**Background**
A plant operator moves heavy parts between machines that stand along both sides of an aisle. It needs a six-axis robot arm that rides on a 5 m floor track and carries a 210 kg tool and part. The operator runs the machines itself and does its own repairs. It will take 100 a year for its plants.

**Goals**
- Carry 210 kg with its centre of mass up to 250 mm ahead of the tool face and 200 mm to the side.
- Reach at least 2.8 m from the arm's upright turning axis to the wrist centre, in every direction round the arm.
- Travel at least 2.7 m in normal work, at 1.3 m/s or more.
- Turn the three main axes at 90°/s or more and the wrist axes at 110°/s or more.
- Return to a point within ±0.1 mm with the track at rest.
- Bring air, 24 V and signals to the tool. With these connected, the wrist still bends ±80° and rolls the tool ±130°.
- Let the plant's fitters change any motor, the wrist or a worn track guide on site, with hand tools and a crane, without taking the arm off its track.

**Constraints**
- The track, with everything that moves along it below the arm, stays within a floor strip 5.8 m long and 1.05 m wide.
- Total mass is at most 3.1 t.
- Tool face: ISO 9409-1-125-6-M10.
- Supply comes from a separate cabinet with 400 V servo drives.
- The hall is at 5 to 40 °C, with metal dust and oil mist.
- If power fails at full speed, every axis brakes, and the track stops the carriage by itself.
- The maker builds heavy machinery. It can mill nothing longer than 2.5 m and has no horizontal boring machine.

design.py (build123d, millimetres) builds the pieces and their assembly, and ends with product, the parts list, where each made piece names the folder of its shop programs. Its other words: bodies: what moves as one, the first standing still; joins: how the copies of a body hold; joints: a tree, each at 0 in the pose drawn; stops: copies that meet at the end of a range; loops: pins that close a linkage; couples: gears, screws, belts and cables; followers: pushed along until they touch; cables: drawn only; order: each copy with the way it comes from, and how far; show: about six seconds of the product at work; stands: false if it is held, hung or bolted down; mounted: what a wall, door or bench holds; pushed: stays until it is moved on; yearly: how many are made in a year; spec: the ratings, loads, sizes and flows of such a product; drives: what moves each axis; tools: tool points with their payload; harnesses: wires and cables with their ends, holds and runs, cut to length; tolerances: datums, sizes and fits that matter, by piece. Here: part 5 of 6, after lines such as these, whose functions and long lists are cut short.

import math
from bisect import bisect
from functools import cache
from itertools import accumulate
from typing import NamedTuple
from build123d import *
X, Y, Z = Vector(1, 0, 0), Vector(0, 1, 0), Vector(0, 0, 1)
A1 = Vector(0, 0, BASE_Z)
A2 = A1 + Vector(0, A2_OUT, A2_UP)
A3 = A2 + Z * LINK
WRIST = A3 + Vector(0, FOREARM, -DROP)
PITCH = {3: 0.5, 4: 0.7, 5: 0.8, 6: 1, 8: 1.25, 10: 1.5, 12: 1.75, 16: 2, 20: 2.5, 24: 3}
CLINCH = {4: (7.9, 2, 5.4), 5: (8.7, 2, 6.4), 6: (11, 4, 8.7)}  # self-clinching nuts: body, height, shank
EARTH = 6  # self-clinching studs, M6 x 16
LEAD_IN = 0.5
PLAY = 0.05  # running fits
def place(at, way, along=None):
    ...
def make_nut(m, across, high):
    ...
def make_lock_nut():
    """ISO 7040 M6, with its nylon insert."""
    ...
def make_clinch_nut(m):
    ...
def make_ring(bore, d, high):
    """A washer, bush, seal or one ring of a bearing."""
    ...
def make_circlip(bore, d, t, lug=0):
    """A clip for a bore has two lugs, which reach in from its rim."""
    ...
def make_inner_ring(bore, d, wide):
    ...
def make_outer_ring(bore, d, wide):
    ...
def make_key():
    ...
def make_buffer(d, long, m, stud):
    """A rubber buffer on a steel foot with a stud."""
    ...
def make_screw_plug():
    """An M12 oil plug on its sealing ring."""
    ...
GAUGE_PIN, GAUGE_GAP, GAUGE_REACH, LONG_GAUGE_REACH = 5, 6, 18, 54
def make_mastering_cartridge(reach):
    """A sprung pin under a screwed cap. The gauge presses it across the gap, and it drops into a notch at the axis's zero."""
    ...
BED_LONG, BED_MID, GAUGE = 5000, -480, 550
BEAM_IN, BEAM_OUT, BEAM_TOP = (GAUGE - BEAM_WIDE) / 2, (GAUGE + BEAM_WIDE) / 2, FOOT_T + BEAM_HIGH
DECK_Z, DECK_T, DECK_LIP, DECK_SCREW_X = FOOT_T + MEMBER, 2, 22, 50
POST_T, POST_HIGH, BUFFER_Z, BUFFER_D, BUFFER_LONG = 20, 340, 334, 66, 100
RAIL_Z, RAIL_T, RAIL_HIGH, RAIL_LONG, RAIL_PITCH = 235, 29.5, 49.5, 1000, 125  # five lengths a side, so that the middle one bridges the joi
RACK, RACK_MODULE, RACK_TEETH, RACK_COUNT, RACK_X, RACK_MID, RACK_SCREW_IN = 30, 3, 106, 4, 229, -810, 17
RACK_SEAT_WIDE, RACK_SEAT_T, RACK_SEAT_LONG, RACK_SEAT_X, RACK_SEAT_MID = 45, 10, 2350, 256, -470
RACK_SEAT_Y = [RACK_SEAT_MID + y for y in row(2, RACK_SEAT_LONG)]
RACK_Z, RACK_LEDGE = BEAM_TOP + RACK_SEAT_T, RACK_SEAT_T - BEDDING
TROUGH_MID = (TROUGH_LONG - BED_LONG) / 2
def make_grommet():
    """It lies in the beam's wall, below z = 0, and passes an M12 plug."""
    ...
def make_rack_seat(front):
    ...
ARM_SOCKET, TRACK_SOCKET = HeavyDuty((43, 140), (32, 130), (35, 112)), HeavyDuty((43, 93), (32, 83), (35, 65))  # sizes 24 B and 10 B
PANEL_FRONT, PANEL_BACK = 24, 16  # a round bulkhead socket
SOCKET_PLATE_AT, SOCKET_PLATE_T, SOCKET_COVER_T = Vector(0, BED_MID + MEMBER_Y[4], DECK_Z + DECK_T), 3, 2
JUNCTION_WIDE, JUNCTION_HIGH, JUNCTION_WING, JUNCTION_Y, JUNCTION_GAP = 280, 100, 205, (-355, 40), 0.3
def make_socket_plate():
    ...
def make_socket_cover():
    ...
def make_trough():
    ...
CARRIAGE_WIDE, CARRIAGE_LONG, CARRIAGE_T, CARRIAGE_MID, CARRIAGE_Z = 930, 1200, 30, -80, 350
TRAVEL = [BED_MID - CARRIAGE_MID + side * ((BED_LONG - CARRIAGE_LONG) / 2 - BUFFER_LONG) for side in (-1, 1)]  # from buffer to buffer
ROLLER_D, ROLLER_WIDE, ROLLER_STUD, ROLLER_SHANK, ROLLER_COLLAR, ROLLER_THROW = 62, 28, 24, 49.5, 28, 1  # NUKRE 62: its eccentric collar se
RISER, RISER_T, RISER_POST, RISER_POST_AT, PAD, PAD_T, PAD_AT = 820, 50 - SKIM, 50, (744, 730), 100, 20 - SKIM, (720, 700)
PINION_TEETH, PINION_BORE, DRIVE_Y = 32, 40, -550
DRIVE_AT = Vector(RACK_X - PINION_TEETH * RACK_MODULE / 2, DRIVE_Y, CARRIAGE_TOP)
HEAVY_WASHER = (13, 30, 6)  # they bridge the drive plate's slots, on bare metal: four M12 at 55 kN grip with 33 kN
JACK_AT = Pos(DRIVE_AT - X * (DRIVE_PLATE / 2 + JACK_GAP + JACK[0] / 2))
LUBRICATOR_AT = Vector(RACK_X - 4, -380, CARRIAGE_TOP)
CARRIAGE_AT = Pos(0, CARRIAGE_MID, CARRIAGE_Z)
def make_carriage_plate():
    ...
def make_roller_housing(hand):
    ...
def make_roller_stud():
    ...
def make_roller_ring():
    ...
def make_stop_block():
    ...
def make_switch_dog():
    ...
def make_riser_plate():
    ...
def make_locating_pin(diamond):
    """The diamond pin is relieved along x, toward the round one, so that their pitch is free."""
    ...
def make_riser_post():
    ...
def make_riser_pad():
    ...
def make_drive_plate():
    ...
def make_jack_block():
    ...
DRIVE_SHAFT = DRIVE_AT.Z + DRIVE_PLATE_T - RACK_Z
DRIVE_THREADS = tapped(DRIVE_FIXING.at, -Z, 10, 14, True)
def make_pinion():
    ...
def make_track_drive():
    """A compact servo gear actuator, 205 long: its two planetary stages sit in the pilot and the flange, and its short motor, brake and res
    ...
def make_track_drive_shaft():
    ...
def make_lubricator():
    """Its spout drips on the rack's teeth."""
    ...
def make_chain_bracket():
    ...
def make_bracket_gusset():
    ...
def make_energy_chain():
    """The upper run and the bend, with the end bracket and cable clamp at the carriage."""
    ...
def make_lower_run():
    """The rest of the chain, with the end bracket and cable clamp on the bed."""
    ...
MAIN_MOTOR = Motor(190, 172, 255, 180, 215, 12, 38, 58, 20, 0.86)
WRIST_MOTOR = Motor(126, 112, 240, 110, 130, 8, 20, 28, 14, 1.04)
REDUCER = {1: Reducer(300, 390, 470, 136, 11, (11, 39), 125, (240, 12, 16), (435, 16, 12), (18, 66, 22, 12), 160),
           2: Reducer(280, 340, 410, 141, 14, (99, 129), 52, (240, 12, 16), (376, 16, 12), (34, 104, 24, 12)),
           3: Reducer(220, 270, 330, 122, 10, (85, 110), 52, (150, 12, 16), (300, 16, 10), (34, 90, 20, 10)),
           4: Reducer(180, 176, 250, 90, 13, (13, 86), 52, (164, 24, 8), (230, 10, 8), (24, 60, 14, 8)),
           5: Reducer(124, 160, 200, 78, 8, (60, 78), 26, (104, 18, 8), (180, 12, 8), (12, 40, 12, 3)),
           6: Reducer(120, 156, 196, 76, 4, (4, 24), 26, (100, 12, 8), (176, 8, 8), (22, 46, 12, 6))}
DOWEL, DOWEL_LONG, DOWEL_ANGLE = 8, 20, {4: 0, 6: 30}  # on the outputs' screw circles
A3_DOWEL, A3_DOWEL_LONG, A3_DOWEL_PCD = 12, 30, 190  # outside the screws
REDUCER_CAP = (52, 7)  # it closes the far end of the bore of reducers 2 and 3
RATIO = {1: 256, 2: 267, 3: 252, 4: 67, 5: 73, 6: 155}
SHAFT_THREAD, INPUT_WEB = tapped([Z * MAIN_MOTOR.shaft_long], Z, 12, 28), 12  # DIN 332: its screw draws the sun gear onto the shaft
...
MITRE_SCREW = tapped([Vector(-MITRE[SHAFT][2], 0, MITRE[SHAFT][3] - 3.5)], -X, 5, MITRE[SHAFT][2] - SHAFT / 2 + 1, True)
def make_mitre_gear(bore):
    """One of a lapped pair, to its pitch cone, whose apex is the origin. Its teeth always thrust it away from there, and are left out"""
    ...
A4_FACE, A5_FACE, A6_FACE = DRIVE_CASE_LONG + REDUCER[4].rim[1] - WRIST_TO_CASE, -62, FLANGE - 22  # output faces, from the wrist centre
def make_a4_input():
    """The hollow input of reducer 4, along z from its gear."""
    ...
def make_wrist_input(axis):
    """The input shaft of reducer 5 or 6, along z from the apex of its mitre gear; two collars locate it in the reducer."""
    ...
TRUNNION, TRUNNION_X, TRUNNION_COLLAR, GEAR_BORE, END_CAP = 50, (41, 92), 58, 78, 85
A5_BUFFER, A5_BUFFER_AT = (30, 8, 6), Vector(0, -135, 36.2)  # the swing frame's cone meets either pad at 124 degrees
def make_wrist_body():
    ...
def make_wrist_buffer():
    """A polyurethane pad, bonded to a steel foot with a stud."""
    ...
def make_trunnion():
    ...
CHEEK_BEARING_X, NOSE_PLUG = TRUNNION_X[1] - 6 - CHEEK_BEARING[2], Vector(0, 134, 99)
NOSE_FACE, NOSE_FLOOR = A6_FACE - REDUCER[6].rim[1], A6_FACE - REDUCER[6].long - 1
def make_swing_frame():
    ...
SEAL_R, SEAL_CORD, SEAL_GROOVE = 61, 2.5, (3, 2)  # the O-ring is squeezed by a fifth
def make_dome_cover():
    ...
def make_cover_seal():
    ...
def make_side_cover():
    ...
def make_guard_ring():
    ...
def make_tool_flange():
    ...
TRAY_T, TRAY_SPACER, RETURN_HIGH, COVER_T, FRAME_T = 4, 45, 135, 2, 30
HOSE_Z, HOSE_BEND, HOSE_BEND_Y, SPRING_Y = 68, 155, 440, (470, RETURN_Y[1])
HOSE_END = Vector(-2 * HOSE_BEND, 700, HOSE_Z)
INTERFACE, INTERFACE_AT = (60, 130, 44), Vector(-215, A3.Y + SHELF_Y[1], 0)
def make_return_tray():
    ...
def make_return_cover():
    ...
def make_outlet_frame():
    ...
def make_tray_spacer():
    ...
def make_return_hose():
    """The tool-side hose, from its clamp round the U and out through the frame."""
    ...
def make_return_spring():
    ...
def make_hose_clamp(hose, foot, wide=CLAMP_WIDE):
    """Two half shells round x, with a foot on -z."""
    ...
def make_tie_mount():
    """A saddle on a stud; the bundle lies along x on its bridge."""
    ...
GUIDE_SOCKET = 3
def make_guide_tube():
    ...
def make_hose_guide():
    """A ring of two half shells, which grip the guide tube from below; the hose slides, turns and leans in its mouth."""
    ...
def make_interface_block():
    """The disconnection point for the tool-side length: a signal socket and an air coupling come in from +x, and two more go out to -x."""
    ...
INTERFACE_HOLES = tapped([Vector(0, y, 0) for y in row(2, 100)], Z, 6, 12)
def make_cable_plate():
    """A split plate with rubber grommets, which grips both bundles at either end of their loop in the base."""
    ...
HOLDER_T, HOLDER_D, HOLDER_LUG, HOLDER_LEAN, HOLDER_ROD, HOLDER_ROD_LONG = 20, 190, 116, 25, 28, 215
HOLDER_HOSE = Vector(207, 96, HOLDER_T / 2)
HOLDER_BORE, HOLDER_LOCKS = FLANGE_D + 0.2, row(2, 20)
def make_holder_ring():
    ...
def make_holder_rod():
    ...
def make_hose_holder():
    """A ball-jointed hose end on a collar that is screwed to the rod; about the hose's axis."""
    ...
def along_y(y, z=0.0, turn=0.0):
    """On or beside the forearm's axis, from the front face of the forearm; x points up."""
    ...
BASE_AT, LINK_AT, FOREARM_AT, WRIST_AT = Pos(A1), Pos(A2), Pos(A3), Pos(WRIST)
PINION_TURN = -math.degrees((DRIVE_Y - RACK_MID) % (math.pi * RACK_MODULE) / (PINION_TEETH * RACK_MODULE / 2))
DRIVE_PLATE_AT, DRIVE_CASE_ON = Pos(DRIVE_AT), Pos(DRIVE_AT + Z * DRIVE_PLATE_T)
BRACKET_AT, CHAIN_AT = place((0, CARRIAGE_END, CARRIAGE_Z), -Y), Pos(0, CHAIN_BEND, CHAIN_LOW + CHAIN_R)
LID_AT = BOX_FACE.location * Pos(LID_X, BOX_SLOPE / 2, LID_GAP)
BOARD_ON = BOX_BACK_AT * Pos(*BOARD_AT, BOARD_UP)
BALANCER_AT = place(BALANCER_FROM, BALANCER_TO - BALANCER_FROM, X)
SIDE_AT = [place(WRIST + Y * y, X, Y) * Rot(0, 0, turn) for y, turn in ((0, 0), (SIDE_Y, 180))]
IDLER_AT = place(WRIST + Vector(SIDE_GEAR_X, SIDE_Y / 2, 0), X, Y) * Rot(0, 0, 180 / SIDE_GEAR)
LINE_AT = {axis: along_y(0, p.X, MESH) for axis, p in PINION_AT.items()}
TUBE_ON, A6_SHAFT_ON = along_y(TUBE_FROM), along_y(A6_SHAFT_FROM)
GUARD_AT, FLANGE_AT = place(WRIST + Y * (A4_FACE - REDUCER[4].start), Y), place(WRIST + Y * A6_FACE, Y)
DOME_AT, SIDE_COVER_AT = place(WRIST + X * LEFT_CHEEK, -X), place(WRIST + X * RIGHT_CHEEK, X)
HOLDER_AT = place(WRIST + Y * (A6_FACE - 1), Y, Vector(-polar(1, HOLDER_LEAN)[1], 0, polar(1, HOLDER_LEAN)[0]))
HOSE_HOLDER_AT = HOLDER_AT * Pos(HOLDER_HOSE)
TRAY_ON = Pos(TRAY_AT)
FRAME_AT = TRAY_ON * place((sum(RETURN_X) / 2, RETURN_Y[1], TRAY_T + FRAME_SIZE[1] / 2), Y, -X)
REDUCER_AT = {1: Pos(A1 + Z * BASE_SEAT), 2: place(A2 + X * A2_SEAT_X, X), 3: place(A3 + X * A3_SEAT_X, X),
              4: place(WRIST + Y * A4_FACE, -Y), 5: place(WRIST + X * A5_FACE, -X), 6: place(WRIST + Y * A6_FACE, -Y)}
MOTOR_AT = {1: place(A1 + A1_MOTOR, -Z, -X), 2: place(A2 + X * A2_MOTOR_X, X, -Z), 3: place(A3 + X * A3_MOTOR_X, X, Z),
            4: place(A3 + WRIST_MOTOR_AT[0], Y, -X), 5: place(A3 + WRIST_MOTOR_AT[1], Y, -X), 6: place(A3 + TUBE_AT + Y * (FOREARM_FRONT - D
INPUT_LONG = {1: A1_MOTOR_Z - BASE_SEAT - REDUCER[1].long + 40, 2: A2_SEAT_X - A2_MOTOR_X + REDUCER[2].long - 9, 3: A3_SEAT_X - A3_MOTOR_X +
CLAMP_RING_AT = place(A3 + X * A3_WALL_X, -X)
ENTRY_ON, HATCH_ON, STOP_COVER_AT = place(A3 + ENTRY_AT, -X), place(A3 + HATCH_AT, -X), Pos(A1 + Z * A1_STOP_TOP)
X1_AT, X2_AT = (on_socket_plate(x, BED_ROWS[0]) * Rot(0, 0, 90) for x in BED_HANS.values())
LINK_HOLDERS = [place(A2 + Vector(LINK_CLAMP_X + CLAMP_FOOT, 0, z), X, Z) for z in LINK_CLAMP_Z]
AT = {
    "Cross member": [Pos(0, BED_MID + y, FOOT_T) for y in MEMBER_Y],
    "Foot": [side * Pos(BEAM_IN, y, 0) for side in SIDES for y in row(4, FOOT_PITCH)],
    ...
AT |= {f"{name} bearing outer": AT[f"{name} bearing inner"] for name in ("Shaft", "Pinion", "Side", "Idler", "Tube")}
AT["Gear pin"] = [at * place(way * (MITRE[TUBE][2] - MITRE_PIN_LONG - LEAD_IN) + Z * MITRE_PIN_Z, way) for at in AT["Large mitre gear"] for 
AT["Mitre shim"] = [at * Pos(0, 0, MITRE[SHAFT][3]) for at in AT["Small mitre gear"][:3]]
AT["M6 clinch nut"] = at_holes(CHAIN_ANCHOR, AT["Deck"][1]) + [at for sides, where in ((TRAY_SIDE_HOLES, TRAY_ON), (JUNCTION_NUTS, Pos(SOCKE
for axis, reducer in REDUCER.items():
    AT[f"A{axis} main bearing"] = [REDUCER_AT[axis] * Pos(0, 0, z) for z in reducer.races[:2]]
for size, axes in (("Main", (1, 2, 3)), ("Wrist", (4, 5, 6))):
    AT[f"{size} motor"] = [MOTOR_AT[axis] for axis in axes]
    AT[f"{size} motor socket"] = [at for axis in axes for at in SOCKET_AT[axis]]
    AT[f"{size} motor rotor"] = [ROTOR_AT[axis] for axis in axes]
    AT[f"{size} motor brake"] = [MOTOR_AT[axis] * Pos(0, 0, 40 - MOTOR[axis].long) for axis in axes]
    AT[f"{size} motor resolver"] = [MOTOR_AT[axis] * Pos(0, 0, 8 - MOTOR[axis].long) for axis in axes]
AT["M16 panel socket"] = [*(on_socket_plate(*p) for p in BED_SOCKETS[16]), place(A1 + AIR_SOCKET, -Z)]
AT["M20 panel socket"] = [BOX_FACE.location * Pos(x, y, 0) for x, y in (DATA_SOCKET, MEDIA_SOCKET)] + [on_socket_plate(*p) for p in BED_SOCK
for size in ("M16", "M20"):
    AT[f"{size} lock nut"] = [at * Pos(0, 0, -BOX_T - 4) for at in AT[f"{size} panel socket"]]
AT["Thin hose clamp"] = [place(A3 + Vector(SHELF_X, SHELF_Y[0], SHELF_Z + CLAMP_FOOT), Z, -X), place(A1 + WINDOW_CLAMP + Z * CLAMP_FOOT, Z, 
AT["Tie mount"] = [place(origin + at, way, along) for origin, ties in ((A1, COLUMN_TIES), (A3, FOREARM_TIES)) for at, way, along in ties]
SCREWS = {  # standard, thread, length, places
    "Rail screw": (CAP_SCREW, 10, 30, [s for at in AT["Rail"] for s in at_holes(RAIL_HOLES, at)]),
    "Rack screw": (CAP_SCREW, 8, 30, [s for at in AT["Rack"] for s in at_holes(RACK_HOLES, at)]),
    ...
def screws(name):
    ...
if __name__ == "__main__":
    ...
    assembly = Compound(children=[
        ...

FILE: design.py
        *[at * make_grommet() for at in AT["Grommet"]],  # Grommet
        Pos(RACK_SEAT_X, RACK_SEAT_Y[0], BEAM_TOP) * make_rack_seat(False),  # Rack seat-1
        Pos(RACK_SEAT_X, RACK_SEAT_Y[1], BEAM_TOP) * make_rack_seat(True),  # Front rack seat-1
        *[at * make_buffer(BUFFER_D, BUFFER_LONG, 12, 18) for at in AT["Track buffer"]],  # Track buffer
        Pos(0, BED_MID + TROUGH_MID, DECK_Z + DECK_T) * make_trough(),  # Trough-1
        Pos(SOCKET_PLATE_AT) * make_socket_plate(),  # Socket plate-1
        Pos(SOCKET_PLATE_AT + Z * JUNCTION_HIGH) * Rot(0, 180, 0) * make_socket_cover(),  # Socket cover-1
        *[at * make_heavy_duty_socket(ARM_SOCKET) for at in AT["Heavy-duty socket"]],  # Heavy-duty socket
        X2_AT * make_heavy_duty_socket(TRACK_SOCKET),  # Track socket-1
        *[at * make_panel_socket(16) for at in AT["M16 panel socket"]],  # M16 panel socket
        *[at * make_nut(16, 20, 4) for at in AT["M16 lock nut"]],  # M16 lock nut
        *[at * make_panel_socket(20) for at in AT["M20 panel socket"]],  # M20 panel socket
        *[at * make_nut(20, 24, 4) for at in AT["M20 lock nut"]],  # M20 lock nut
        *[at * make_clinch_nut(4) for at in AT["M4 clinch nut"]],  # M4 clinch nut
        *[at * make_clinch_nut(5) for at in AT["M5 clinch nut"]],  # M5 clinch nut
        *[at * make_clinch_nut(6) for at in AT["M6 clinch nut"]],  # M6 clinch nut
        *[at * make_ring(0, EARTH, 16) for at in AT["Earth stud"]],  # Earth stud
        *[at * make_nut(EARTH, 10, 5.2) for at in AT["Earth nut"]],  # Earth nut
        *screws("Rail screw"),  # Rail screw
        *screws("Rack screw"),  # Rack screw
        *screws("Deck screw"),  # Deck screw
        *screws("Switch screw"),  # Switch screw
        *screws("Junction screw"),  # Junction screw
        *screws("Anchor screw"),  # Anchor screw
        *screws("Socket screw"),  # Socket screw
        CARRIAGE_AT * make_carriage_plate(),  # Carriage plate-1
        *[at * make_roller_housing(1) for at in AT["Right roller housing"]],  # Right roller housing
        *[at * make_roller_housing(-1) for at in AT["Left roller housing"]],  # Left roller housing
        *[at * make_roller_stud() for at in AT["Roller stud"]],  # Roller stud
        *[at * make_roller_ring() for at in AT["Roller ring"]],  # Roller ring
        *[at * make_nut(ROLLER_STUD, 36, 12) for at in AT["Roller nut"]],  # Roller nut
        *[at * make_stop_block() for at in AT["Stop block"]],  # Stop block
        *[at * make_switch_dog() for at in AT["Switch dog"]],  # Switch dog
        *[at * make_riser_pad() for at in AT["Riser pad"]],  # Riser pad
        *[at * make_riser_post() for at in AT["Riser post"]],  # Riser post
        Pos(A1 - Z * RISER_T) * make_riser_plate(),  # Riser plate-1
        DRIVE_PLATE_AT * make_drive_plate(),  # Drive plate-1
        DRIVE_CASE_ON * make_track_drive(),  # Track drive-1

        DRIVE_CASE_ON * Rot(0, 0, PINION_TURN) * make_track_drive_shaft(),  # Track drive shaft-1
        Pos(DRIVE_AT.X, DRIVE_Y, RACK_Z) * Rot(0, 0, PINION_TURN) * make_pinion(),  # Pinion-1
        Pos(DRIVE_AT.X, DRIVE_Y, RACK_Z - 5) * make_ring(13, 52, 5),  # Pinion washer-1
        Pos(LUBRICATOR_AT) * make_lubricator(),  # Lubricator-1
        BRACKET_AT * make_chain_bracket(),  # Chain bracket-1
        *[at * make_bracket_gusset() for at in AT["Bracket gusset"]],  # Bracket gusset
        CHAIN_AT * make_energy_chain(),  # Energy chain-1
        CHAIN_AT * make_lower_run(),  # Lower run-1
        *screws("Carriage screw"),  # Carriage screw
        *screws("Riser screw"),  # Riser screw
        *screws("Stop screw"),  # Stop screw
        *screws("Dog screw"),  # Dog screw
        *screws("Drive plate screw"),  # Drive plate screw
        *[at * make_ring(*HEAVY_WASHER) for at in AT["Drive plate washer"]],  # Drive plate washer
        JACK_AT * make_jack_block(),  # Jack block-1
        *screws("Jack block screw"),  # Jack block screw
        *screws("Jack screw"),  # Jack screw
        *[at * make_nut(8, 13, 6.8) for at in AT["Jack nut"]],  # Jack nut
        *screws("Drive screw"),  # Drive screw
        *screws("Pinion screw"),  # Pinion screw
        *screws("Bracket screw"),  # Bracket screw
        *screws("Chain screw"),  # Chain screw
        *[at * make_lock_nut() for at in AT["Chain nut"]],  # Chain nut
        BASE_AT * make_base(),  # Base-1
        *[at * make_locating_pin(False) for at in AT["Base pin"]],  # Base pin
        *[at * make_locating_pin(True) for at in AT["Diamond pin"]],  # Diamond pin
        *[at * make_ring(25, 44, 4) for at in AT["Base washer"]],  # Base washer
        Pos(A1 + Z * A1_STOP_Z) * make_stop_slider(),  # Stop slider-1
        STOP_COVER_AT * make_stop_cover(),  # Stop cover-1
        *[at * make_buffer_block() for at in AT["Buffer block"]],  # Buffer block
        *screws("Stop cover screw"),  # Stop cover screw
        BOX_BACK_AT * make_box_shell(),  # Box shell-1
        BOX_HOOD_AT * make_box_hood(),  # Box hood-1
        LID_AT * make_box_lid(),  # Box lid-1
        LID_AT * Pos(0, 0, -LID_GAP) * make_lid_gasket(),  # Lid gasket-1
        *[at * make_ring(5.3, 10, LID_GAP) for at in AT["Lid ring"]],  # Lid ring
        AT["Cable plate"][1] * make_plate_seal(),  # Plate seal-1
        BOARD_ON * make_resolver_board(),  # Resolver board-1
        *[at * make_ring(3, STANDOFF, BOARD_UP) for at in AT["Board standoff"]],  # Board standoff
        *screws("Base bolt"),  # Base bolt
        *screws("Box screw"),  # Box screw
        *screws("Lid screw"),  # Lid screw
        *screws("Board screw"),  # Board screw
        BASE_AT * make_column(),  # Column-1
        *[at * make_stop_pin() for at in AT["Shoulder buffer"]],  # Shoulder buffer
        *[at * make_cable_plate() for at in AT["Cable plate"]],  # Cable plate
        Pos(A1 + Z * LINER_Z[0]) * make_ring(REDUCER[1].bore - 2 * LINER_T, REDUCER[1].bore, LINER_Z[1] - LINER_Z[0]),  # Bore liner-1
        LINK_AT * make_link_arm(),  # Link arm-1
        *[at * make_stop_pin() for at in AT["Elbow buffer"]],  # Elbow buffer
        Pos(A2 + LINK_ENTRY) * make_conduit_sleeve(),  # Conduit sleeve-1
        Pos(A2 + LINK_EXIT) * make_edge_strip(),  # Edge strip-1
        FOREARM_AT * make_forearm(),  # Forearm-1
        ENTRY_ON * make_cable_entry(),  # Cable entry-1
        *screws("Entry screw"),  # Entry screw
        HATCH_ON * make_hatch_cover(),  # Hatch cover-1
        *screws("Hatch screw"),  # Hatch screw
        BALANCER_AT * make_balancer_barrel(),  # Balancer barrel-1
        BALANCER_AT * make_balancer_rod(),  # Balancer rod-1
        BALANCER_AT * Pos(0, 0, BALANCER_BARREL) * make_balancer_boot(),  # Balancer boot-1
        *[at * make_accumulator() for at in AT["Accumulator"]],  # Accumulator
        place(BALANCER_FROM + X * 28, -X) * make_tail_pin(),  # Tail pin-1
        place(A2 + EAR + X * (EAR_X[1] - 8), -X) * make_ear_pin(),  # Ear pin-1
        *screws("Tail pin screw"),  # Tail pin screw
        *screws("Ear pin screw"),  # Ear pin screw
        *[at * make_motor_case(MAIN_MOTOR) for at in AT["Main motor"]],  # Main motor
        *[at * make_motor_socket() for at in AT["Main motor socket"]],  # Main motor socket
        *[at * make_motor_rotor(MAIN_MOTOR) for at in AT["Main motor rotor"]],  # Main motor rotor
        *[at * make_motor_brake(MAIN_MOTOR) for at in AT["Main motor brake"]],  # Main motor brake
        *[at * make_motor_resolver(MAIN_MOTOR) for at in AT["Main motor resolver"]],  # Main motor resolver
        *[at * make_motor_case(WRIST_MOTOR) for at in AT["Wrist motor"]],  # Wrist motor
        *[at * make_motor_socket() for at in AT["Wrist motor socket"]],  # Wrist motor socket
        *[at * make_motor_rotor(WRIST_MOTOR) for at in AT["Wrist motor rotor"]],  # Wrist motor rotor
        *[at * make_motor_brake(WRIST_MOTOR) for at in AT["Wrist motor brake"]],  # Wrist motor brake
        *[at * make_motor_resolver(WRIST_MOTOR) for at in AT["Wrist motor resolver"]],  # Wrist motor resolver
        *[at * make_motor_socket() for at in AT["Track drive socket"]],  # Track drive socket
        *[at * make_mastering_cartridge(GAUGE_REACH) for at in AT["Mastering cartridge"]],  # Mastering cartridge
        *[at * make_mastering_cartridge(LONG_GAUGE_REACH) for at in AT["Long mastering cartridge"]],  # Long mastering cartridge
        *[at * make_screw_plug() for at in AT["Oil plug"]],  # Oil plug
        *[at * make_ring(SLEEVE, 70, 8) for at in AT["Input seal"]],  # Input seal
        REDUCER_AT[1] * make_reducer_case(1),  # A1 reducer case-1
        REDUCER_AT[1] * make_reducer_output(1),  # A1 reducer output-1
        *[at * make_main_bearing(1) for at in AT["A1 main bearing"]],  # A1 main bearing
        MOTOR_AT[1] * make_input_gear(INPUT_LONG[1]),  # A1 reducer input-1
        *screws("A1 output screw"),  # A1 output screw
        *screws("A1 case screw"),  # A1 case screw
        REDUCER_AT[2] * make_reducer_case(2),  # A2 reducer case-1
        REDUCER_AT[2] * make_reducer_output(2),  # A2 reducer output-1
        *[at * make_main_bearing(2) for at in AT["A2 main bearing"]],  # A2 main bearing
        MOTOR_AT[2] * make_input_gear(INPUT_LONG[2]),  # A2 reducer input-1
        *screws("A2 output screw"),  # A2 output screw
        *screws("A2 case screw"),  # A2 case screw
        REDUCER_AT[3] * make_reducer_case(3),  # A3 reducer case-1
        REDUCER_AT[3] * make_reducer_output(3),  # A3 reducer output-1
        *[at * make_main_bearing(3) for at in AT["A3 main bearing"]],  # A3 main bearing
        MOTOR_AT[3] * make_input_gear(INPUT_LONG[3]),  # A3 reducer input-1
        *screws("A3 output screw"),  # A3 output screw
        CLAMP_RING_AT * make_a3_clamp_ring(),  # A3 clamp ring-1
        *[at * make_diamond_dowel(A3_DOWEL, A3_DOWEL_LONG) for at in AT["A3 dowel"]],  # A3 dowel
        *[at * make_ring(0, *REDUCER_CAP) for at in AT["Reducer cap"]],  # Reducer cap
        *screws("A3 case screw"),  # A3 case screw
        REDUCER_AT[4] * make_reducer_case(4),  # A4 reducer case-1
        REDUCER_AT[4] * make_reducer_output(4),  # A4 reducer output-1
        *[at * make_main_bearing(4) for at in AT["A4 main bearing"]],  # A4 main bearing
        along_y(GEAR_Z[4] + 1) * make_a4_input(),  # A4 reducer input-1
        *screws("A4 output screw"),  # A4 output screw
        *screws("A4 case screw"),  # A4 case screw
        REDUCER_AT[5] * make_reducer_case(5),  # A5 reducer case-1
        REDUCER_AT[5] * make_reducer_output(5),  # A5 reducer output-1
        *[at * make_main_bearing(5) for at in AT["A5 main bearing"]],  # A5 main bearing
        place(WRIST, -X) * make_wrist_input(5),  # A5 reducer input-1
        *screws("A5 output screw"),  # A5 output screw
        *screws("A5 case screw"),  # A5 case screw
        REDUCER_AT[6] * make_reducer_case(6),  # A6 reducer case-1
        REDUCER_AT[6] * make_reducer_output(6),  # A6 reducer output-1
        *[at * make_main_bearing(6) for at in AT["A6 main bearing"]],  # A6 main bearing
        place(WRIST + Y * SIDE_Y, Y) * make_wrist_input(6),  # A6 reducer input-1
        *screws("A6 output screw"),  # A6 output screw
        *screws("A6 case screw"),  # A6 case screw
        *screws("Main motor screw"),  # Main motor screw
        *screws("Sun gear screw"),  # Sun gear screw
        *[at * make_diamond_dowel(DOWEL, DOWEL_LONG) for at in AT["Output pin"]],  # Output pin
        *screws("Wrist motor screw"),  # Wrist motor screw
        *screws("Cable plate screw"),  # Cable plate screw
        DRIVE_CASE_AT * make_wrist_drive_case(),  # Wrist drive case-1
        *screws("Drive case screw"),  # Drive case screw
        DRIVE_CASE_AT * dowel_at(*DRIVE_CASE_DOWEL.at) * make_diamond_dowel(DOWEL, DOWEL_LONG),  # Drive case pin-1
        LINE_AT[4] * make_pinion_shaft(4),  # A4 pinion shaft-1
        along_y(GEAR_Z[4] + 1) * make_gear(WRIST_GEAR, SLEEVE),  # A4 gear-1
        LINE_AT[5] * make_pinion_shaft(5),  # A5 pinion shaft-1
        along_y(GEAR_Z[5] + 1) * make_gear(WRIST_GEAR, TUBE),  # A5 gear-1
        *[at * make_ring(COUPLING_D + 2 * BOND, CONNECTING_D, CONNECTING_LONG) for at in AT["Connecting shaft"]],  # Connecting shaft
        *[at * make_coupling() for at in AT["Coupling"]],  # Coupling
        *[at * make_key() for at in AT["Key"]],  # Key
        TUBE_ON * make_a5_tube(),  # A5 tube-1
        TUBE_ON * make_ring(*TUBE_SEAL),  # Tube seal-1
        A6_SHAFT_ON * make_a6_shaft(),  # A6 shaft-1
        TUBE_ON * Pos(0, 0, TUBE_LONG - NEEDLE_BEARING[2]) * make_ring(SHAFT + PLAY, *NEEDLE_BEARING[1:]),  # Needle bearing-1
        AT["Large mitre gear"][0] * Pos(0, 0, MITRE[TUBE][3]) * make_ring(TUBE + PLAY, 39, 1),  # Gear shim-1
        *[at * make_inner_ring(*SMALL_BEARING) for at in AT["Shaft bearing inner"]],  # Shaft bearing inner
        *[at * make_outer_ring(*SMALL_BEARING) for at in AT["Shaft bearing outer"]],  # Shaft bearing outer
        *[at * make_inner_ring(*PINION_BEARING) for at in AT["Pinion bearing inner"]],  # Pinion bearing inner
        *[at * make_outer_ring(*PINION_BEARING) for at in AT["Pinion bearing outer"]],  # Pinion bearing outer
        *[at * make_ring(*PINION_SEAL) for at in AT["Pinion seal"]],  # Pinion seal
        along_y(MOTOR_SEAL_GAP / 2) * make_motor_seal(),  # Motor seal-1
        *[at * make_inner_ring(*SIDE_BEARING) for at in AT["Side bearing inner"]],  # Side bearing inner
        *[at * make_outer_ring(*SIDE_BEARING) for at in AT["Side bearing outer"]],  # Side bearing outer
        *[at * make_inner_ring(*IDLER_BEARING) for at in AT["Idler bearing inner"]],  # Idler bearing inner
        *[at * make_outer_ring(*IDLER_BEARING) for at in AT["Idler bearing outer"]],  # Idler bearing outer
        *[at * make_inner_ring(*TUBE_BEARING) for at in AT["Tube bearing inner"]],  # Tube bearing inner
        *[at * make_outer_ring(*TUBE_BEARING) for at in AT["Tube bearing outer"]],  # Tube bearing outer
        SIDE_AT[0] * Pos(0, 0, CHEEK_BEARING_X) * make_inner_ring(*CHEEK_BEARING),  # Cheek bearing inner-1
        SIDE_AT[0] * Pos(0, 0, CHEEK_BEARING_X) * make_outer_ring(*CHEEK_BEARING),  # Cheek bearing outer-1
        SIDE_AT[0] * Pos(0, 0, CHEEK_BEARING_X - CHEEK_SEAL[2] - LEAD_IN) * make_ring(*CHEEK_SEAL),  # Cheek seal-1
        GUARD_AT * make_guard_ring(),  # Guard ring-1
        WRIST_AT * make_wrist_body(),  # Wrist body-1
        *[at * make_wrist_buffer() for at in AT["Wrist buffer"]],  # Wrist buffer
        place(WRIST + Y * 44, Y) * make_ring(0, END_CAP, 10),  # End cap seal-1
        SIDE_AT[0] * make_trunnion(),  # Trunnion-1
        WRIST_AT * make_swing_frame(),  # Swing frame-1
        *[at * make_mitre_gear(TUBE) for at in AT["Large mitre gear"]],  # Large mitre gear
        *[at * make_ring(0, MITRE_PIN, MITRE_PIN_LONG) for at in AT["Gear pin"]],  # Gear pin
        *[at * make_mitre_gear(SHAFT) for at in AT["Small mitre gear"]],  # Small mitre gear
        *[at * make_side_shaft() for at in AT["Side shaft"]],  # Side shaft
        *[at * make_gear(SIDE_GEAR, SHAFT) for at in AT["Side gear"]],  # Side gear
        IDLER_AT * make_gear(SIDE_GEAR, IDLER_BORE),  # Idler gear-1
        IDLER_AT * place(Z * GEAR_WIDE, -Z) * make_idler_pin(),  # Idler pin-1
        IDLER_AT * Pos(0, 0, -1) * make_ring(IDLER_BEARING[0] + 2 * PLAY, 19, 1),  # Idler shim-1
        *[at * make_gear_spacer() for at in AT["Gear spacer"]],  # Gear spacer
        *[at * make_mitre_spacer() for at in AT["Mitre spacer"]],  # Mitre spacer
        *[at * make_ring(*MITRE_SHIM) for at in AT["Mitre shim"]],  # Mitre shim
        *[at * make_circlip(33, *BORE_CLIP[:2], CLIP_LUG) for at in AT["Bore clip"]],  # Bore clip
        *[at * make_circlip(SHAFT_CLIP[0], 24, SHAFT_CLIP[1]) for at in AT["Shaft clip"]],  # Shaft clip
        DOME_AT * make_dome_cover(),  # Dome cover-1
        SIDE_COVER_AT * make_side_cover(),  # Side cover-1
        SIDE_COVER_AT * Pos(0, 0, SEAL_GROOVE[1] - SEAL_CORD / 2) * make_cover_seal(),  # Cover seal-1
        FLANGE_AT * make_tool_flange(),  # Tool flange-1
        *screws("Coupling screw"),  # Coupling screw
        *screws("Gear screw"),  # Gear screw
        *screws("Trunnion screw"),  # Trunnion screw
        *screws("Dome screw"),  # Dome screw
        *screws("Side cover screw"),  # Side cover screw
        *[at * make_hose_clamp(HOSE, CLAMP_FOOT) for at in AT["Hose clamp"]],  # Hose clamp
        LINK_HOLDERS[1] * make_hose_guide(),  # Hose guide-1
        place(LINK_HOLDERS[1].position - Z * GUIDE_SOCKET, -Z) * make_guide_tube(),  # Guide tube-1
        *[at * make_hose_clamp(THIN_HOSE, CLAMP_FOOT) for at in AT["Thin hose clamp"]],  # Thin hose clamp
        *[at * make_tie_mount() for at in AT["Tie mount"]],  # Tie mount
        *[at * make_tray_spacer() for at in AT["Tray spacer"]],  # Tray spacer
        TRAY_ON * make_return_tray(),  # Return tray-1
        TRAY_ON * Pos(0, 0, RETURN_HIGH) * Rot(0, 180, 0) * make_return_cover(),  # Return cover-1
        FRAME_AT * make_outlet_frame(),  # Outlet frame-1
        TRAY_ON * Pos(INTERFACE_AT) * make_interface_block(),  # Interface block-1
        TRAY_ON * make_return_hose(),  # Return hose-1
        TRAY_ON * place(HOSE_END, Z, Y) * make_hose_clamp(HOSE, HOSE_Z - TRAY_T),  # Return clamp-1
        TRAY_ON * Pos(HOSE_END.X, HOSE_END.Y, -6) * make_nut(12, 18, 6),  # Return clamp nut-1
        TRAY_ON * place((0, SPRING_Y[0], HOSE_Z), Y) * make_return_spring(),  # Return spring-1
        TRAY_ON * place((0, SPRING_Y[0], HOSE_Z), -Y) * make_ring(HOSE, 100, 30),  # Spring seat-1
        HOLDER_AT * make_holder_ring(),  # Holder ring-1
        HOLDER_AT * place((HOLDER_LUG, 0, HOLDER_T / 2), X) * make_holder_rod(),  # Holder rod-1
        HOSE_HOLDER_AT * make_hose_holder(),  # Hose holder-1
        *screws("Tray screw"),  # Tray screw
        *screws("Frame screw"),  # Frame screw
        *screws("Interface screw"),  # Interface screw
        *screws("Cover screw"),  # Cover screw
        *screws("Holder screw"),  # Holder screw
        *screws("Holder set screw"),  # Holder set screw
    ])


# ---------------------------------------------------------------- The product
WHITE, ORANGE, DARK, RED, BLACK, STEEL = "#eeeeee paint", "#ff9416 paint", "#38383a paint", "#f8481c paint", "#2c2c2e plastic", "steel"
S235, S355, IRON, CAST_AL, AL, GEAR_STEEL, SHAFT_STEEL = "mild steel S235", "structural steel S355", "ductile iron", "aluminium A356", "aluminium 6061-T6", "case-hardening steel 16MnCr5", "hardened shaft steel"
MADE = {  # material, finish
    **dict.fromkeys(["Near beam", "Far beam", "Cross member", "Carriage plate", "Right roller housing", "Left roller housing", "Riser post"], (S355, WHITE)),
    **dict.fromkeys(["Foot", "Gusset", "End post", "Rail seat", "Rack seat", "Front rack seat", "Trough", "Socket plate", "Socket cover", "Stop block", "Switch dog", "Riser pad", "Riser plate", "Drive plate",
                     "Chain bracket", "Bracket gusset"], (S235, WHITE)),
    "Deck": (S235, RED), "Rail": ("steel C45", STEEL), "Rack": ("steel C45", STEEL),
    **dict.fromkeys(["Pinion", "A4 pinion shaft", "A5 pinion shaft", "A4 gear", "A5 gear", "Side gear", "Idler gear"], (GEAR_STEEL, STEEL)),
    "Base": (IRON, DARK), "Stop cover": (S355, DARK), "Box shell": (S235, DARK), "Box hood": (S235, DARK), "Box lid": (S235, "#c8c8c8 paint"),
    "Lid gasket": ("foam", "black rubber"), "Resolver board": ("FR4", "green"),
    **dict.fromkeys(["Column", "Link arm", "Wrist body", "Swing frame"], (IRON, ORANGE)), "Forearm": (CAST_AL, ORANGE),
    **dict.fromkeys(["Wrist drive case", "Dome cover", "Side cover"], (AL, ORANGE)),
    **dict.fromkeys(["Stop slider", "Tail pin", "Ear pin", "Idler pin", "Coupling", "Side shaft", "Gear spacer", "Trunnion", "Tool flange"], ("alloy steel 42CrMo4", "blackened steel")),
    **dict.fromkeys(["A5 tube", "A6 shaft"], (SHAFT_STEEL, STEEL)),
    "Guard ring": (AL, "black anodised"), "Tray spacer": (AL, ORANGE), "Hatch cover": ("aluminium 5052-H32", ORANGE), "Outlet frame": ("acetal (POM)", BLACK),
    **dict.fromkeys(["Return tray", "Return cover"], ("aluminium 5052-H32", "#444446 paint")),
    "Holder ring": (AL, "aluminium"), "Holder rod": ("steel C45", "zinc steel"), "Return spring": ("spring steel", STEEL),
    "Jack block": (S235, WHITE), "A3 clamp ring": (S355, "blackened steel"), "Mitre spacer": ("alloy steel 42CrMo4", "blackened steel"),
}


def each(*names):
    """All copies of these pieces."""
    return [f"{name}-{k + 1}" for name in names for k in range(len(SCREWS[name][3] if name in SCREWS else AT.get(name, [None])))]


def some(name, *numbers):
    return [f"{name}-{k}" for k in numbers]


def thread(male, d, start, end, pitch=None):
    return {"male": male, "d": d, "pitch": pitch or PITCH[d], "from": list(start), "to": list(end)}


def threads_of(holes):
    return [thread(False, holes.d, p, p - holes.way * holes.depth) for p in holes.at]


def stud(d, start, long, pitch=None):
    return [thread(True, d, (0, 0, start), (0, 0, start - long), pitch)]


def unit(name, finish, material, grams, threads=None):
    return {"bought": name, "finish": finish, "material": material, "grams": grams, **({"threads": threads} if threads else {})}

def bought_pieces():
    """Catalogue units; their masses are those of such units, shared among the parts that are drawn."""
    drive = "servo gear actuator, two-stage planetary gearbox 16:1, 400 V 3.5 kW at 4800 rpm, 7 N m, 23 N m peak, 24 V brake of 12 N m and resolver"
    bedding, guide = "steel-filled epoxy resin for shimming", "guide for conduit 70: a ring with stud M12, and its tube 92 x 4"
    chain, stop_pin = "energy chain 176 x 56, bend radius 195, 53 links, with end brackets and cable clamps", f"stop pin 50 x 62, M{STOP_STUD}, steel with a rubber jacket"
    roller, balancer = "stud type track roller NUKRE 62", "hydropneumatic counterbalance cylinder, pull 34 to 45 kN, with two nitrogen accumulators and bearings in its eyes"
    pieces = {
        "Track buffer": unit("cellular polyurethane buffer 66 x 100 M12, 600 J and 21 kN at 70 of stroke", "#c4c4c4 rubber", "TPU", 260, stud(12, 0, 18)),
        "Rail bedding": unit(bedding, "#8c8c8e plastic", "epoxy resin", 700), "Rack bedding": unit(bedding, "#8c8c8e plastic", "epoxy resin", 270),
        "Overtravel switch": unit("inductive safety switch 24 V, two channels, 8 mm", "#dcdcdc plastic", "PBT-GF30", 220),
        "Heavy-duty socket": unit("heavy-duty bulkhead socket, size 24 B, with six modules of 3 x 40 A and 4 x 10 A, 830 V, in a frame whose earth contact mates first and has an eight-way terminal", "#30343c paint", "aluminium A380", 480),
        "Track socket": unit("heavy-duty bulkhead socket, size 10 B, with a module of 3 x 40 A and 4 x 10 A, 830 V, and a screened signal module, in a frame whose earth contact mates first", "#30343c paint", "aluminium A380", 260),
        "Roller stud": unit(roller, STEEL, "bearing steel 100Cr6", 400, stud(ROLLER_STUD, 25 - ROLLER_SHANK, 25, 1.5)),
        "Roller ring": unit(roller, STEEL, "bearing steel 100Cr6", 400),
        "Roller nut": {"bought": "ISO4035 M24x1.5"}, "Chain nut": {"bought": "ISO7040 M6"},
        **dict.fromkeys(["Output pin", "Drive case pin"], unit(f"diamond locating pin {DOWEL} x {DOWEL_LONG}, straight, head g6 and shank p6", STEEL, "tool steel O1", 6)),
        "A3 dowel": unit(f"diamond locating pin {A3_DOWEL} x {A3_DOWEL_LONG}, straight, head g6 and shank p6", STEEL, "tool steel O1", 21),
        "Gear pin": {"bought": f"ISO2338 {MITRE_PIN}x{MITRE_PIN_LONG}"},
        **{f"M{m} clinch nut": {"bought": f"CLINCH M{m}"} for m in CLINCH}, "Earth stud": {"bought": "STUD M6x16"}, "Earth nut": {"bought": "ISO4032 M6"},
        "Grommet": unit("grommet for a 24 hole in 8 plate", "black rubber", "rubber EPDM", 3),
        "Lid ring": unit("distance ring 5.3 x 10 x 2", "zinc steel", STEEL, 1),
        "Plate seal": unit("self-adhesive foam sealing strip 6 x 3", "black rubber", "foam", 2),
        "Track drive": unit(drive, "#e4e4e4 paint", STEEL, 19000, threads_of(DRIVE_THREADS)), "Track drive socket": unit(drive, "nickel", "zinc", 110),
        "Track drive shaft": unit(drive, STEEL, STEEL, 3000, [thread(False, 12, (0, 0, 1 - DRIVE_SHAFT), (0, 0, 30 - DRIVE_SHAFT))]),
        "Pinion washer": unit("shaft end washer 13 x 52 x 5", "blackened steel", STEEL, 80),
        "Lubricator": unit("gas-driven rack lubricator 125 ml, M12", "#c8c8c8 plastic", "PA6", 220, stud(12, 0, 20)),
        "Energy chain": unit(chain, "#c4c4c6 plastic", "PA6-GF30", 5200), "Lower run": unit(chain, "#c4c4c6 plastic", "PA6-GF30", 3700),
        "Base pin": unit("locating pin DIN 6321 B 20 x 32, round", STEEL, "tool steel O1", 88), "Diamond pin": unit("locating pin DIN 6321 C 20 x 32, flat-sided", STEEL, "tool steel O1", 54),
        "Drive plate washer": unit("heavy washer DIN 7349 13 x 30 x 6", "zinc steel", STEEL, 27), "Jack nut": {"bought": "ISO4032 M8"},
        "Base washer": {"bought": "ISO7089 M24"}, "Return clamp nut": {"bought": "ISO4035 M12"},
        "Board standoff": {"bought": f"STANDOFF M3x{BOARD_UP}"},
        "Mastering cartridge": unit("mastering cartridge M12 with cap", "blackened steel", STEEL, 50, stud(12, 0, 12)),
        "Long mastering cartridge": unit("mastering cartridge M12 with cap and long pin", "blackened steel", STEEL, 55, stud(12, 0, 12)),
        "Oil plug": unit("magnetic oil plug M12 with sealing ring", "zinc steel", STEEL, 14, stud(12, 0, 10)),
        **dict.fromkeys(["Shoulder buffer", "Elbow buffer"], unit(stop_pin, "black rubber", STEEL, 750, stud(STOP_STUD, 0, 30))),
        "Buffer block": unit("corrugated aluminium honeycomb crush block 36 x 33 x 115, 50 MPa, cut to shape", "aluminium", "aluminium 5052-H32", 110),
        "Wrist buffer": unit("polyurethane buffer 30 x 8, M6", "black rubber", "TPU", 18, stud(A5_BUFFER[2], 0, 8)),
        "Conduit sleeve": unit("split rubber sleeve 74 x 120 for conduit 36", "black rubber", "rubber EPDM", 240),
        "Bore liner": unit("polyethylene tube 125 x 3, cut to length", BLACK, "HDPE", 190),
        "Tie mount": unit("heavy cable tie mount with stud M6", "#18181a plastic", "PA6", 8, stud(TIE_STUD, 0, 9)),
        "Edge strip": unit("rubber edge strip 21 x 3, cut to length", "black rubber", "rubber EPDM", 20),
        "Cable plate": unit("split cable clamp plate with two grommets", BLACK, "PA6", 300),
        "Cable entry": unit("split cable entry plate with two grommets", BLACK, "PA6", 110),
        "Balancer barrel": unit(balancer, DARK, STEEL, 22000), "Balancer rod": unit(balancer, "chrome", STEEL, 6000), "Accumulator": unit(balancer, DARK, STEEL, 4000),
        "Balancer boot": unit(balancer, "black rubber", "rubber NBR", 60),
        "Input seal": unit("radial shaft seal 50 x 70 x 8", "black rubber", "rubber FKM", 30),
        "Pinion seal": unit("radial shaft seal 20 x 30 x 7", "black rubber", "rubber FKM", 5),
        "Cheek seal": unit("radial shaft seal 50 x 62 x 5", "black rubber", "rubber NBR", 9),
        "Motor seal": {"bought": "ORING {}x{}".format(*MOTOR_SEAL)},
        "Idler shim": unit("shim ring 15 x 19 x 1", STEEL, STEEL, 1),
        "End cap seal": unit("end cap seal 85 x 10", "black rubber", "rubber NBR", 45),
        "Reducer cap": unit("end cap seal 52 x 7", "black rubber", "rubber NBR", 16),
        "Tube seal": unit("radial shaft seal G 20 x 26 x 4", "black rubber", "rubber FKM", 2),
        "Mitre shim": unit("shim ring 20 x 25 x 1, chosen for the backlash", STEEL, STEEL, 1.4),
        "Key": unit("parallel key DIN 6885 A 6 x 6 x 14", STEEL, "steel C45", 4),
        "Connecting shaft": unit("carbon fibre tube 34 x 30.2, cut to length", "#1c1c1e plastic", "carbon fibre", 330),
        "Needle bearing": unit("drawn cup needle roller bearing HK 2010", STEEL, "bearing steel 100Cr6", 12),
        "Gear shim": unit("shim ring 35 x 39 x 1, chosen for the backlash", STEEL, STEEL, 2),
        "Bore clip": unit("circlip DIN 472 37 x 1.5", "blackened steel", "spring steel", 4.5) | {"flexible": True},
        "Shaft clip": unit("circlip DIN 471 20 x 1.2", "blackened steel", "spring steel", 1.3),
        "Cover seal": unit("O-ring 185 x 2.5", "black rubber", "rubber NBR", 4),
        "Large mitre gear": unit("spiral bevel gearbox kit 1:1, pitch circle 76, spiral angle 20", STEEL, GEAR_STEEL, 420),
        "Small mitre gear": unit("spiral bevel gearbox kit 1:1, pitch circle 46, spiral angle 20", STEEL, GEAR_STEEL, 110, threads_of(MITRE_SCREW)),
        "Hose clamp": unit("conduit clamp 70 with stud M12", "#18181a plastic", "PA6", 260, stud(12, -CLAMP_FOOT, 14)),
        "Hose guide": unit(guide, "#18181a plastic", "PA6", 230, stud(12, -CLAMP_FOOT, 14)), "Guide tube": unit(guide, "#303032 plastic", "PA6", 1060),
        "Thin hose clamp": unit("conduit clamp 48 with stud M12", "#18181a plastic", "PA6", 200, stud(12, -CLAMP_FOOT, 14)),
        "Return clamp": unit("conduit clamp 70, low, with stud M12", "#18181a plastic", "PA6", 250, stud(12, TRAY_T - HOSE_Z, 14)),
        "Spring seat": unit("two-piece conduit clamp 70 with a spring seat", "#18181a plastic", "PA6", 130),
        "Return hose": unit("corrugated protective hose 70", "#3c3c3e plastic", "PA12", 480) | {"flexible": True},
        "Interface block": unit("dress pack interface block, with an M17 socket and an air coupling on either side", DARK, AL, 800, threads_of(INTERFACE_HOLES)),
        "Hose holder": unit("ball-jointed hose holder 70 with an aluminium rod collar", "#141416 plastic", AL, 1100,
                            [thread(False, 8, (x, -HOLDER_HOSE.Y - 26, 0), (x, -HOLDER_HOSE.Y - HOLDER_ROD / 2, 0)) for x in HOLDER_LOCKS]),
    }
    for m in (16, 20):
        pieces[f"M{m} panel socket"] = unit(f"bulkhead socket with M{m} x 1.5 thread", "nickel", "brass C360", 3 * m, stud(m, 0, PANEL_BACK, 1.5))
        pieces[f"M{m} lock nut"] = unit(f"lock nut M{m} x 1.5", "nickel", "brass C360", m // 3, [thread(False, m, (0, 0, 0), (0, 0, 4), 1.5)])
    for ring in ("inner", "outer"):
        pieces[f"Shaft bearing {ring}"] = unit("ball bearing 6804-2RS, 20 x 32 x 7", STEEL, "bearing steel 100Cr6", 9)
        pieces[f"Pinion bearing {ring}"], pieces[f"Idler bearing {ring}"] = {"bought": "BEARING 6004"}, {"bought": "BEARING 6902"}
        pieces[f"Side bearing {ring}"] = unit("ball bearing 6904, 20 x 37 x 9", STEEL, "bearing steel 100Cr6", 18)
        pieces[f"Tube bearing {ring}"] = unit("ball bearing 6807-2RS, 35 x 47 x 7", STEEL, "bearing steel 100Cr6", 14)
        pieces[f"Cheek bearing {ring}"] = unit("ball bearing 6910-2RS, 50 x 72 x 12", STEEL, "bearing steel 100Cr6", 65)
    for size, rating, grams in (("Main", "5.5 kW at 3000 rpm, 4500 rpm top, 27 N m and 18 A at standstill, 80 N m peak", (15000, 6000, 2800, 300, 110)),
                                ("Wrist", "2.3 kW at 3000 rpm, 5500 rpm top, 9.5 N m and 8 A at standstill, 30 N m peak", (6500, 2300, 900, 150, 110))):
        for part, finish, mass in zip(("", " rotor", " brake", " resolver", " socket"), ("#404042 paint", STEEL, STEEL, "copper", "#303032 paint"), grams):
            pieces[f"{size} motor{part}"] = unit(f"AC servo motor 400 V {rating}, with shaft seal, 24 V brake and resolver", finish, STEEL, mass)
    pieces["Main motor rotor"]["threads"] = threads_of(SHAFT_THREAD)
    for axis, kilograms in {1: 88, 2: 74, 3: 42, 4: 19, 5: 11, 6: 10}.items():
        name = f"two-stage cycloidal reducer {RATIO[axis]}:1, flange {REDUCER[axis].flange}, with main bearings, sealed and filled"
        pieces[f"A{axis} reducer case"] = unit(name, ORANGE, STEEL, 400 * kilograms, threads_of(CASE_THREADS) if axis == 4 else None)
        pieces[f"A{axis} reducer output"] = unit(name, STEEL, STEEL, 510 * kilograms, threads_of(hub_holes(axis)) if axis != 5 else None)
        pieces[f"A{axis} main bearing"] = unit(name, STEEL, "bearing steel 100Cr6", {1: 3000, 2: 3000, 3: 1650, 4: 760, 5: 170, 6: 330}[axis])
        pieces[f"A{axis} reducer input"] = unit(name, STEEL, GEAR_STEEL, {1: 1400, 2: 2200, 3: 3700, 4: 630, 5: 500, 6: 400}[axis])
    # Screws are class 12.9 and go in with thread locker. By friction alone (24 kN an M8, 0.15) the outputs of axes 4, 5 and 6 hold 3540, 3370 and 2160 N m.
    return pieces | {name: {"bought": f"{standard} M{m}x{long}"} for name, (standard, m, long, _) in SCREWS.items()}


def motor_of(axis):
    """The parts of a motor that stand still, its rotor, its sockets and its screws."""
    size, k = "Main" if axis <= 3 else "Wrist", (axis - 1) % 3 + 1
    return ([f"{size} motor{part}-{k}" for part in ("", " brake", " resolver")], [f"{size} motor rotor-{k}"],
            some(f"{size} motor socket", 2 * k - 1, 2 * k), some(f"{size} motor screw", *range(4 * k - 3, 4 * k + 1)))


def stator(axis):
    still, _, sockets, fixing = motor_of(axis)
    return still + sockets + fixing


def rotor(axis):
    return motor_of(axis)[1]


def case_of(axis):
    return each(f"A{axis} reducer case", f"A{axis} main bearing", f"A{axis} case screw")


def output_of(axis):
    return each(f"A{axis} reducer output", f"A{axis} output screw")


def reducer_unit(axis):
    return each(f"A{axis} reducer case", f"A{axis} reducer output", f"A{axis} main bearing")


def bearing(name, *numbers):
    return some(f"{name} bearing inner", *numbers) + some(f"{name} bearing outer", *numbers)


BODIES = {
    "bed": ["Near beam-1"],
    "carriage": [*each("Carriage plate", "Right roller housing", "Left roller housing", "Roller stud", "Roller ring", "Roller nut", "Stop block", "Switch dog", "Riser pad", "Riser post", "Riser plate",
                       "Drive plate", "Track drive", "Track drive socket", "Lubricator", "Chain bracket", "Bracket gusset", "Energy chain", "Carriage screw", "Riser screw", "Dog screw", "Drive plate screw", "Drive screw",
                       "Bracket screw", "Stop screw", "Chain screw", "Chain nut", "Drive plate washer", "Jack block", "Jack block screw", "Jack screw", "Jack nut",
                       "Base", "Base pin", "Diamond pin", "Bore liner", "Base washer", "Base bolt", "Stop cover", "Stop cover screw", "Buffer block", "Box shell", "Box hood", "Box lid",
                       "Lid gasket", "Lid ring", "Plate seal", "M5 clinch nut", "Resolver board", "Board standoff", "Box screw", "Lid screw", "Board screw"), "Earth stud-2", "Earth nut-2", *some("M4 clinch nut", 9, 10, 11, 12),
                 "Heavy-duty socket-2", *some("Socket screw", 9, 10, 11, 12), *some("M20 panel socket", 1, 2), *some("M20 lock nut", 1, 2), "M16 panel socket-4", "M16 lock nut-4",
                 "Cable plate-2", *some("Cable plate screw", 3, 4), "Mastering cartridge-1", *output_of(1)],
    "pinion": each("Track drive shaft", "Pinion", "Pinion washer", "Pinion screw"),
    "stop slider": each("Stop slider"),
    "column": [*each("Column", "Shoulder buffer", "Tail pin", "Tail pin screw", "Long mastering cartridge"), "Cable plate-1", *some("Cable plate screw", 1, 2), *case_of(1), *output_of(2), *stator(1), *stator(2),
               "Input seal-1", *some("Hose clamp", 1, 2, 3), "Thin hose clamp-2", *some("Tie mount", 1, 2)],
    "link arm": [*each("Link arm", "Ear pin", "Ear pin screw", "Elbow buffer", "Conduit sleeve", "Edge strip", "Reducer cap"), *case_of(2), *case_of(3), "Hose clamp-4", "Hose guide-1", "Guide tube-1"],
    "balancer": each("Balancer barrel", "Accumulator", "Balancer boot"),
    "balancer rod": each("Balancer rod"),
    "forearm": [*each("Forearm", "Cable entry", "Entry screw", "Hatch cover", "Hatch screw", "A3 clamp ring", "A3 dowel", "Wrist drive case", "Drive case screw", "Drive case pin",
                       "Shaft bearing outer", "Pinion bearing outer", "Pinion seal", "Motor seal", "Guard ring",
                      "Tray spacer", "Return tray", "Return cover", "Outlet frame", "Interface block", "Return hose", "Return clamp", "Return clamp nut",
                      "Return spring", "Spring seat", "Tray screw", "Frame screw", "Interface screw", "Cover screw"), "Hose clamp-5", "Input seal-2", *some("Mastering cartridge", 2, 3), *some("Oil plug", 1, 2),
                "Thin hose clamp-1", *some("Tie mount", 3, 4, 5, 6), *some("M6 clinch nut", *range(3, 9)), *output_of(3), *case_of(4), *stator(3), *stator(4), *stator(5), *stator(6)],
    "wrist": [*each("Wrist body", "Wrist buffer", "End cap seal", "Trunnion", "Trunnion screw", "Cheek bearing inner", "Tube bearing outer"), "Bore clip-1", *some("Side bearing outer", 1, 2),
              "Output pin-1", "Oil plug-3", "Mastering cartridge-4", *output_of(4), *output_of(5)],
    "swing frame": [*each("Swing frame", "Dome cover", "Side cover", "Cover seal", "Dome screw", "Side cover screw", "Cheek bearing outer", "Cheek seal", "Idler pin", "Idler shim", "Idler bearing inner"),
                    *some("Oil plug", 4, 5), "Bore clip-2", *some("Side bearing outer", 3, 4), *case_of(5), *case_of(6)],
    "flange": [*each("Tool flange", "Holder ring", "Holder rod", "Hose holder", "Holder screw", "Holder set screw"), "Output pin-2", *output_of(6)],
    **{f"A{axis} rotor": [*rotor(axis), f"A{axis} reducer input-1", f"Sun gear screw-{axis}"] for axis in (1, 2, 3)},
    **{f"A{axis} rotor": [*rotor(axis), f"A{axis} pinion shaft-1", *some("Coupling", k, k + 2), *(f"{name}-{k}" for name in ("Connecting shaft", "Coupling screw", "Key", "Shaft bearing inner", "Pinion bearing inner"))]
       for k, axis in enumerate((4, 5), 1)},
    "A6 rotor": [*rotor(6), "A6 shaft-1", "Coupling-5", "Coupling screw-3", *some("Key", 4, 5), "Small mitre gear-1", "Gear screw-1", "Mitre shim-1", "Shaft clip-3"],
    "A4 input": each("A4 reducer input", "A4 gear"),
    "A5 tube": [*each("A5 tube", "A5 gear", "Needle bearing", "Tube seal", "Gear shim", "Tube bearing inner"), "Key-3", "Large mitre gear-1", *some("Gear pin", 1, 2)],
    "A5 input": ["A5 reducer input-1", "Large mitre gear-2", *some("Gear pin", 3, 4)],
    **{f"{which} side shaft": [*(f"{name}-{k}" for name in ("Side shaft", "Side gear", "Gear spacer", "Mitre spacer", "Shaft clip")), f"Small mitre gear-{k + 1}", f"Mitre shim-{k + 1}", f"Gear screw-{k + 1}",
                               *some("Key", 2 * k + 4, 2 * k + 5), *some("Side bearing inner", 2 * k - 1, 2 * k)] for k, which in enumerate(("first", "second"), 1)},
    "idler": each("Idler gear", "Idler bearing outer"),
    "A6 input": ["A6 reducer input-1", "Small mitre gear-4", "Gear screw-4"],
}


def hinge(name, on, moves, at, axis, span=None):
    return {"name": name, "type": "hinge", "on": on, "moves": moves, "at": list(at), "axis": list(axis), **({"range": span} if span else {})}


def spindle(body, on, at, axis):
    return hinge(body, on, body, at, axis)


# The controller's limits end the ranges; the buffers of axes 1, 2, 3 and 5 stand about a degree beyond them.
# These are the bare arm's. While the dress pack is on, the controller holds the wrist to DRESSED_LIMITS, which its holder and its return unit follow.
DRESSED_LIMITS = {"A4": [-180, 180], "A5": [-90, 90], "A6": [-180, 180], "A4 + A6": [-150, 150]}  # the holder stays 11 degrees clear, and 350 of hose is drawn
JOINTS = [
    {"name": "track", "type": "slide", "on": "bed", "moves": "carriage", "at": [0, CARRIAGE_MID, RAIL_Z], "axis": [0, 1, 0], "range": TRAVEL},
    hinge("A1", "carriage", "column", A1 + Z * RING_Z, Z, [-185, 185]),
    hinge("A1 stop", "carriage", "stop slider", A1 + Z * (A1_STOP_Z + SLIDER_FOOT[2] / 2), Z, [-A1_STOP_TRAVEL, A1_STOP_TRAVEL]),
    hinge("A2", "column", "link arm", A2 + X * 70, -X, [-50, 85]),
    hinge("A3", "link arm", "forearm", A3 + X * 135, -X, [-210, 65]),
    hinge("A4", "forearm", "wrist", WRIST + Y * (A4_FACE - 40), Y, [-350, 350]),
    hinge("A5", "wrist", "swing frame", WRIST, -X, [-122.5, 122.5]),
    hinge("A6", "swing frame", "flange", WRIST + Y * (A6_FACE - 40), Y, [-350, 350]),
    hinge("balancer swing", "column", "balancer", BALANCER_FROM, X, [-15, 16]),
    {"name": "balancer stroke", "type": "slide", "on": "balancer", "moves": "balancer rod", "at": list((BALANCER_AT * Pos(0, 0, BALANCER_BARREL - 30)).position),
     "axis": list((BALANCER_TO - BALANCER_FROM).normalized()), "range": [-5, BALANCER_STROKE]},
    spindle("pinion", "carriage", DRIVE_AT, Z),
    spindle("A1 rotor", "column", A1 + A1_MOTOR, Z), spindle("A2 rotor", "column", A2 + X * A2_MOTOR_X, -X), spindle("A3 rotor", "forearm", A3 + X * A3_MOTOR_X, -X),
    spindle("A4 rotor", "forearm", LINE_AT[4].position, Y), spindle("A5 rotor", "forearm", LINE_AT[5].position, Y), spindle("A6 rotor", "forearm", MOTOR_AT[6].position, Y),
    spindle("A4 input", "forearm", along_y(DRIVE_CASE_LONG).position, Y), spindle("A5 tube", "forearm", WRIST + Y * A4_FACE, Y), spindle("A5 input", "wrist", WRIST + X * A5_FACE, -X),
    spindle("first side shaft", "swing frame", WRIST + X * SIDE_SEATS[1], X), spindle("second side shaft", "swing frame", WRIST + Vector(SIDE_SEATS[1], SIDE_Y, 0), X),
    spindle("idler", "swing frame", IDLER_AT.position, X), spindle("A6 input", "swing frame", WRIST + Y * NOSE_FLOOR, Y),
]


def couple(follows, drive, ratio, between, bought=False):
    return {"follows": follows, "drive": drive, "ratio": ratio, "between": between, **({"unit": True} if bought else {})}


STAGE = -WRIST_GEAR / WRIST_PINION
COUPLES = [
    couple("pinion", "track", -360 / (math.pi * RACK_MODULE * PINION_TEETH), ["Pinion-1", "Rack-3"]),
    couple("A1 rotor", "A1", RATIO[1], ["A1 reducer input-1", "A1 reducer case-1"], True),
    couple("A2 rotor", "A2", -RATIO[2], ["A2 reducer input-1", "A2 reducer case-1"], True),
    couple("A3 rotor", "A3", RATIO[3], ["A3 reducer input-1", "A3 reducer output-1"], True),
    couple("A4 input", "A4", RATIO[4], ["A4 reducer input-1", "A4 reducer output-1"], True),
    couple("A4 rotor", "A4 input", STAGE, ["A4 pinion shaft-1", "A4 gear-1"]),
    couple("A5 input", "A5", -RATIO[5], ["A5 reducer input-1", "A5 reducer case-1"], True),
    couple("A5 tube", "A5 input", 1, ["Large mitre gear-1", "Large mitre gear-2"], True),
    couple("A5 rotor", "A5 tube", STAGE, ["A5 pinion shaft-1", "A5 gear-1"]),
    couple("A6 input", "A6", RATIO[6], ["A6 reducer input-1", "A6 reducer output-1"], True),
    couple("second side shaft", "A6 input", -1, ["Small mitre gear-3", "Small mitre gear-4"], True),
    couple("idler", "second side shaft", -1, ["Idler gear-1", "Side gear-2"]),
    couple("first side shaft", "idler", -1, ["Side gear-1", "Idler gear-1"]),
    couple("A6 rotor", "first side shaft", 1, ["Small mitre gear-1", "Small mitre gear-2"], True),
]
DRIVES = [{"joint": "track", "by": ["Track drive-1", "Track drive shaft-1"], "rated": 2300, "peak": 7000, "speed": 1500, "brake": True}]
# Rated torques are those at standstill; as with any servo, top speed comes at less torque.
DRIVES += [{"joint": f"A{axis}", "by": [stator(axis)[0], rotor(axis)[0]], "rated": rated, "peak": peak, "speed": speed, "brake": True, **({"with": f"A{axis - 1}"} if axis > 4 else {})}
           for axis, (rated, peak, speed) in {1: (5800, 12000, 105), 2: (6100, 15000, 101), 3: (5750, 11000, 107), 4: (1650, 3000, 136), 5: (1800, 3000, 129), 6: (1100, 1800, 206)}.items()]
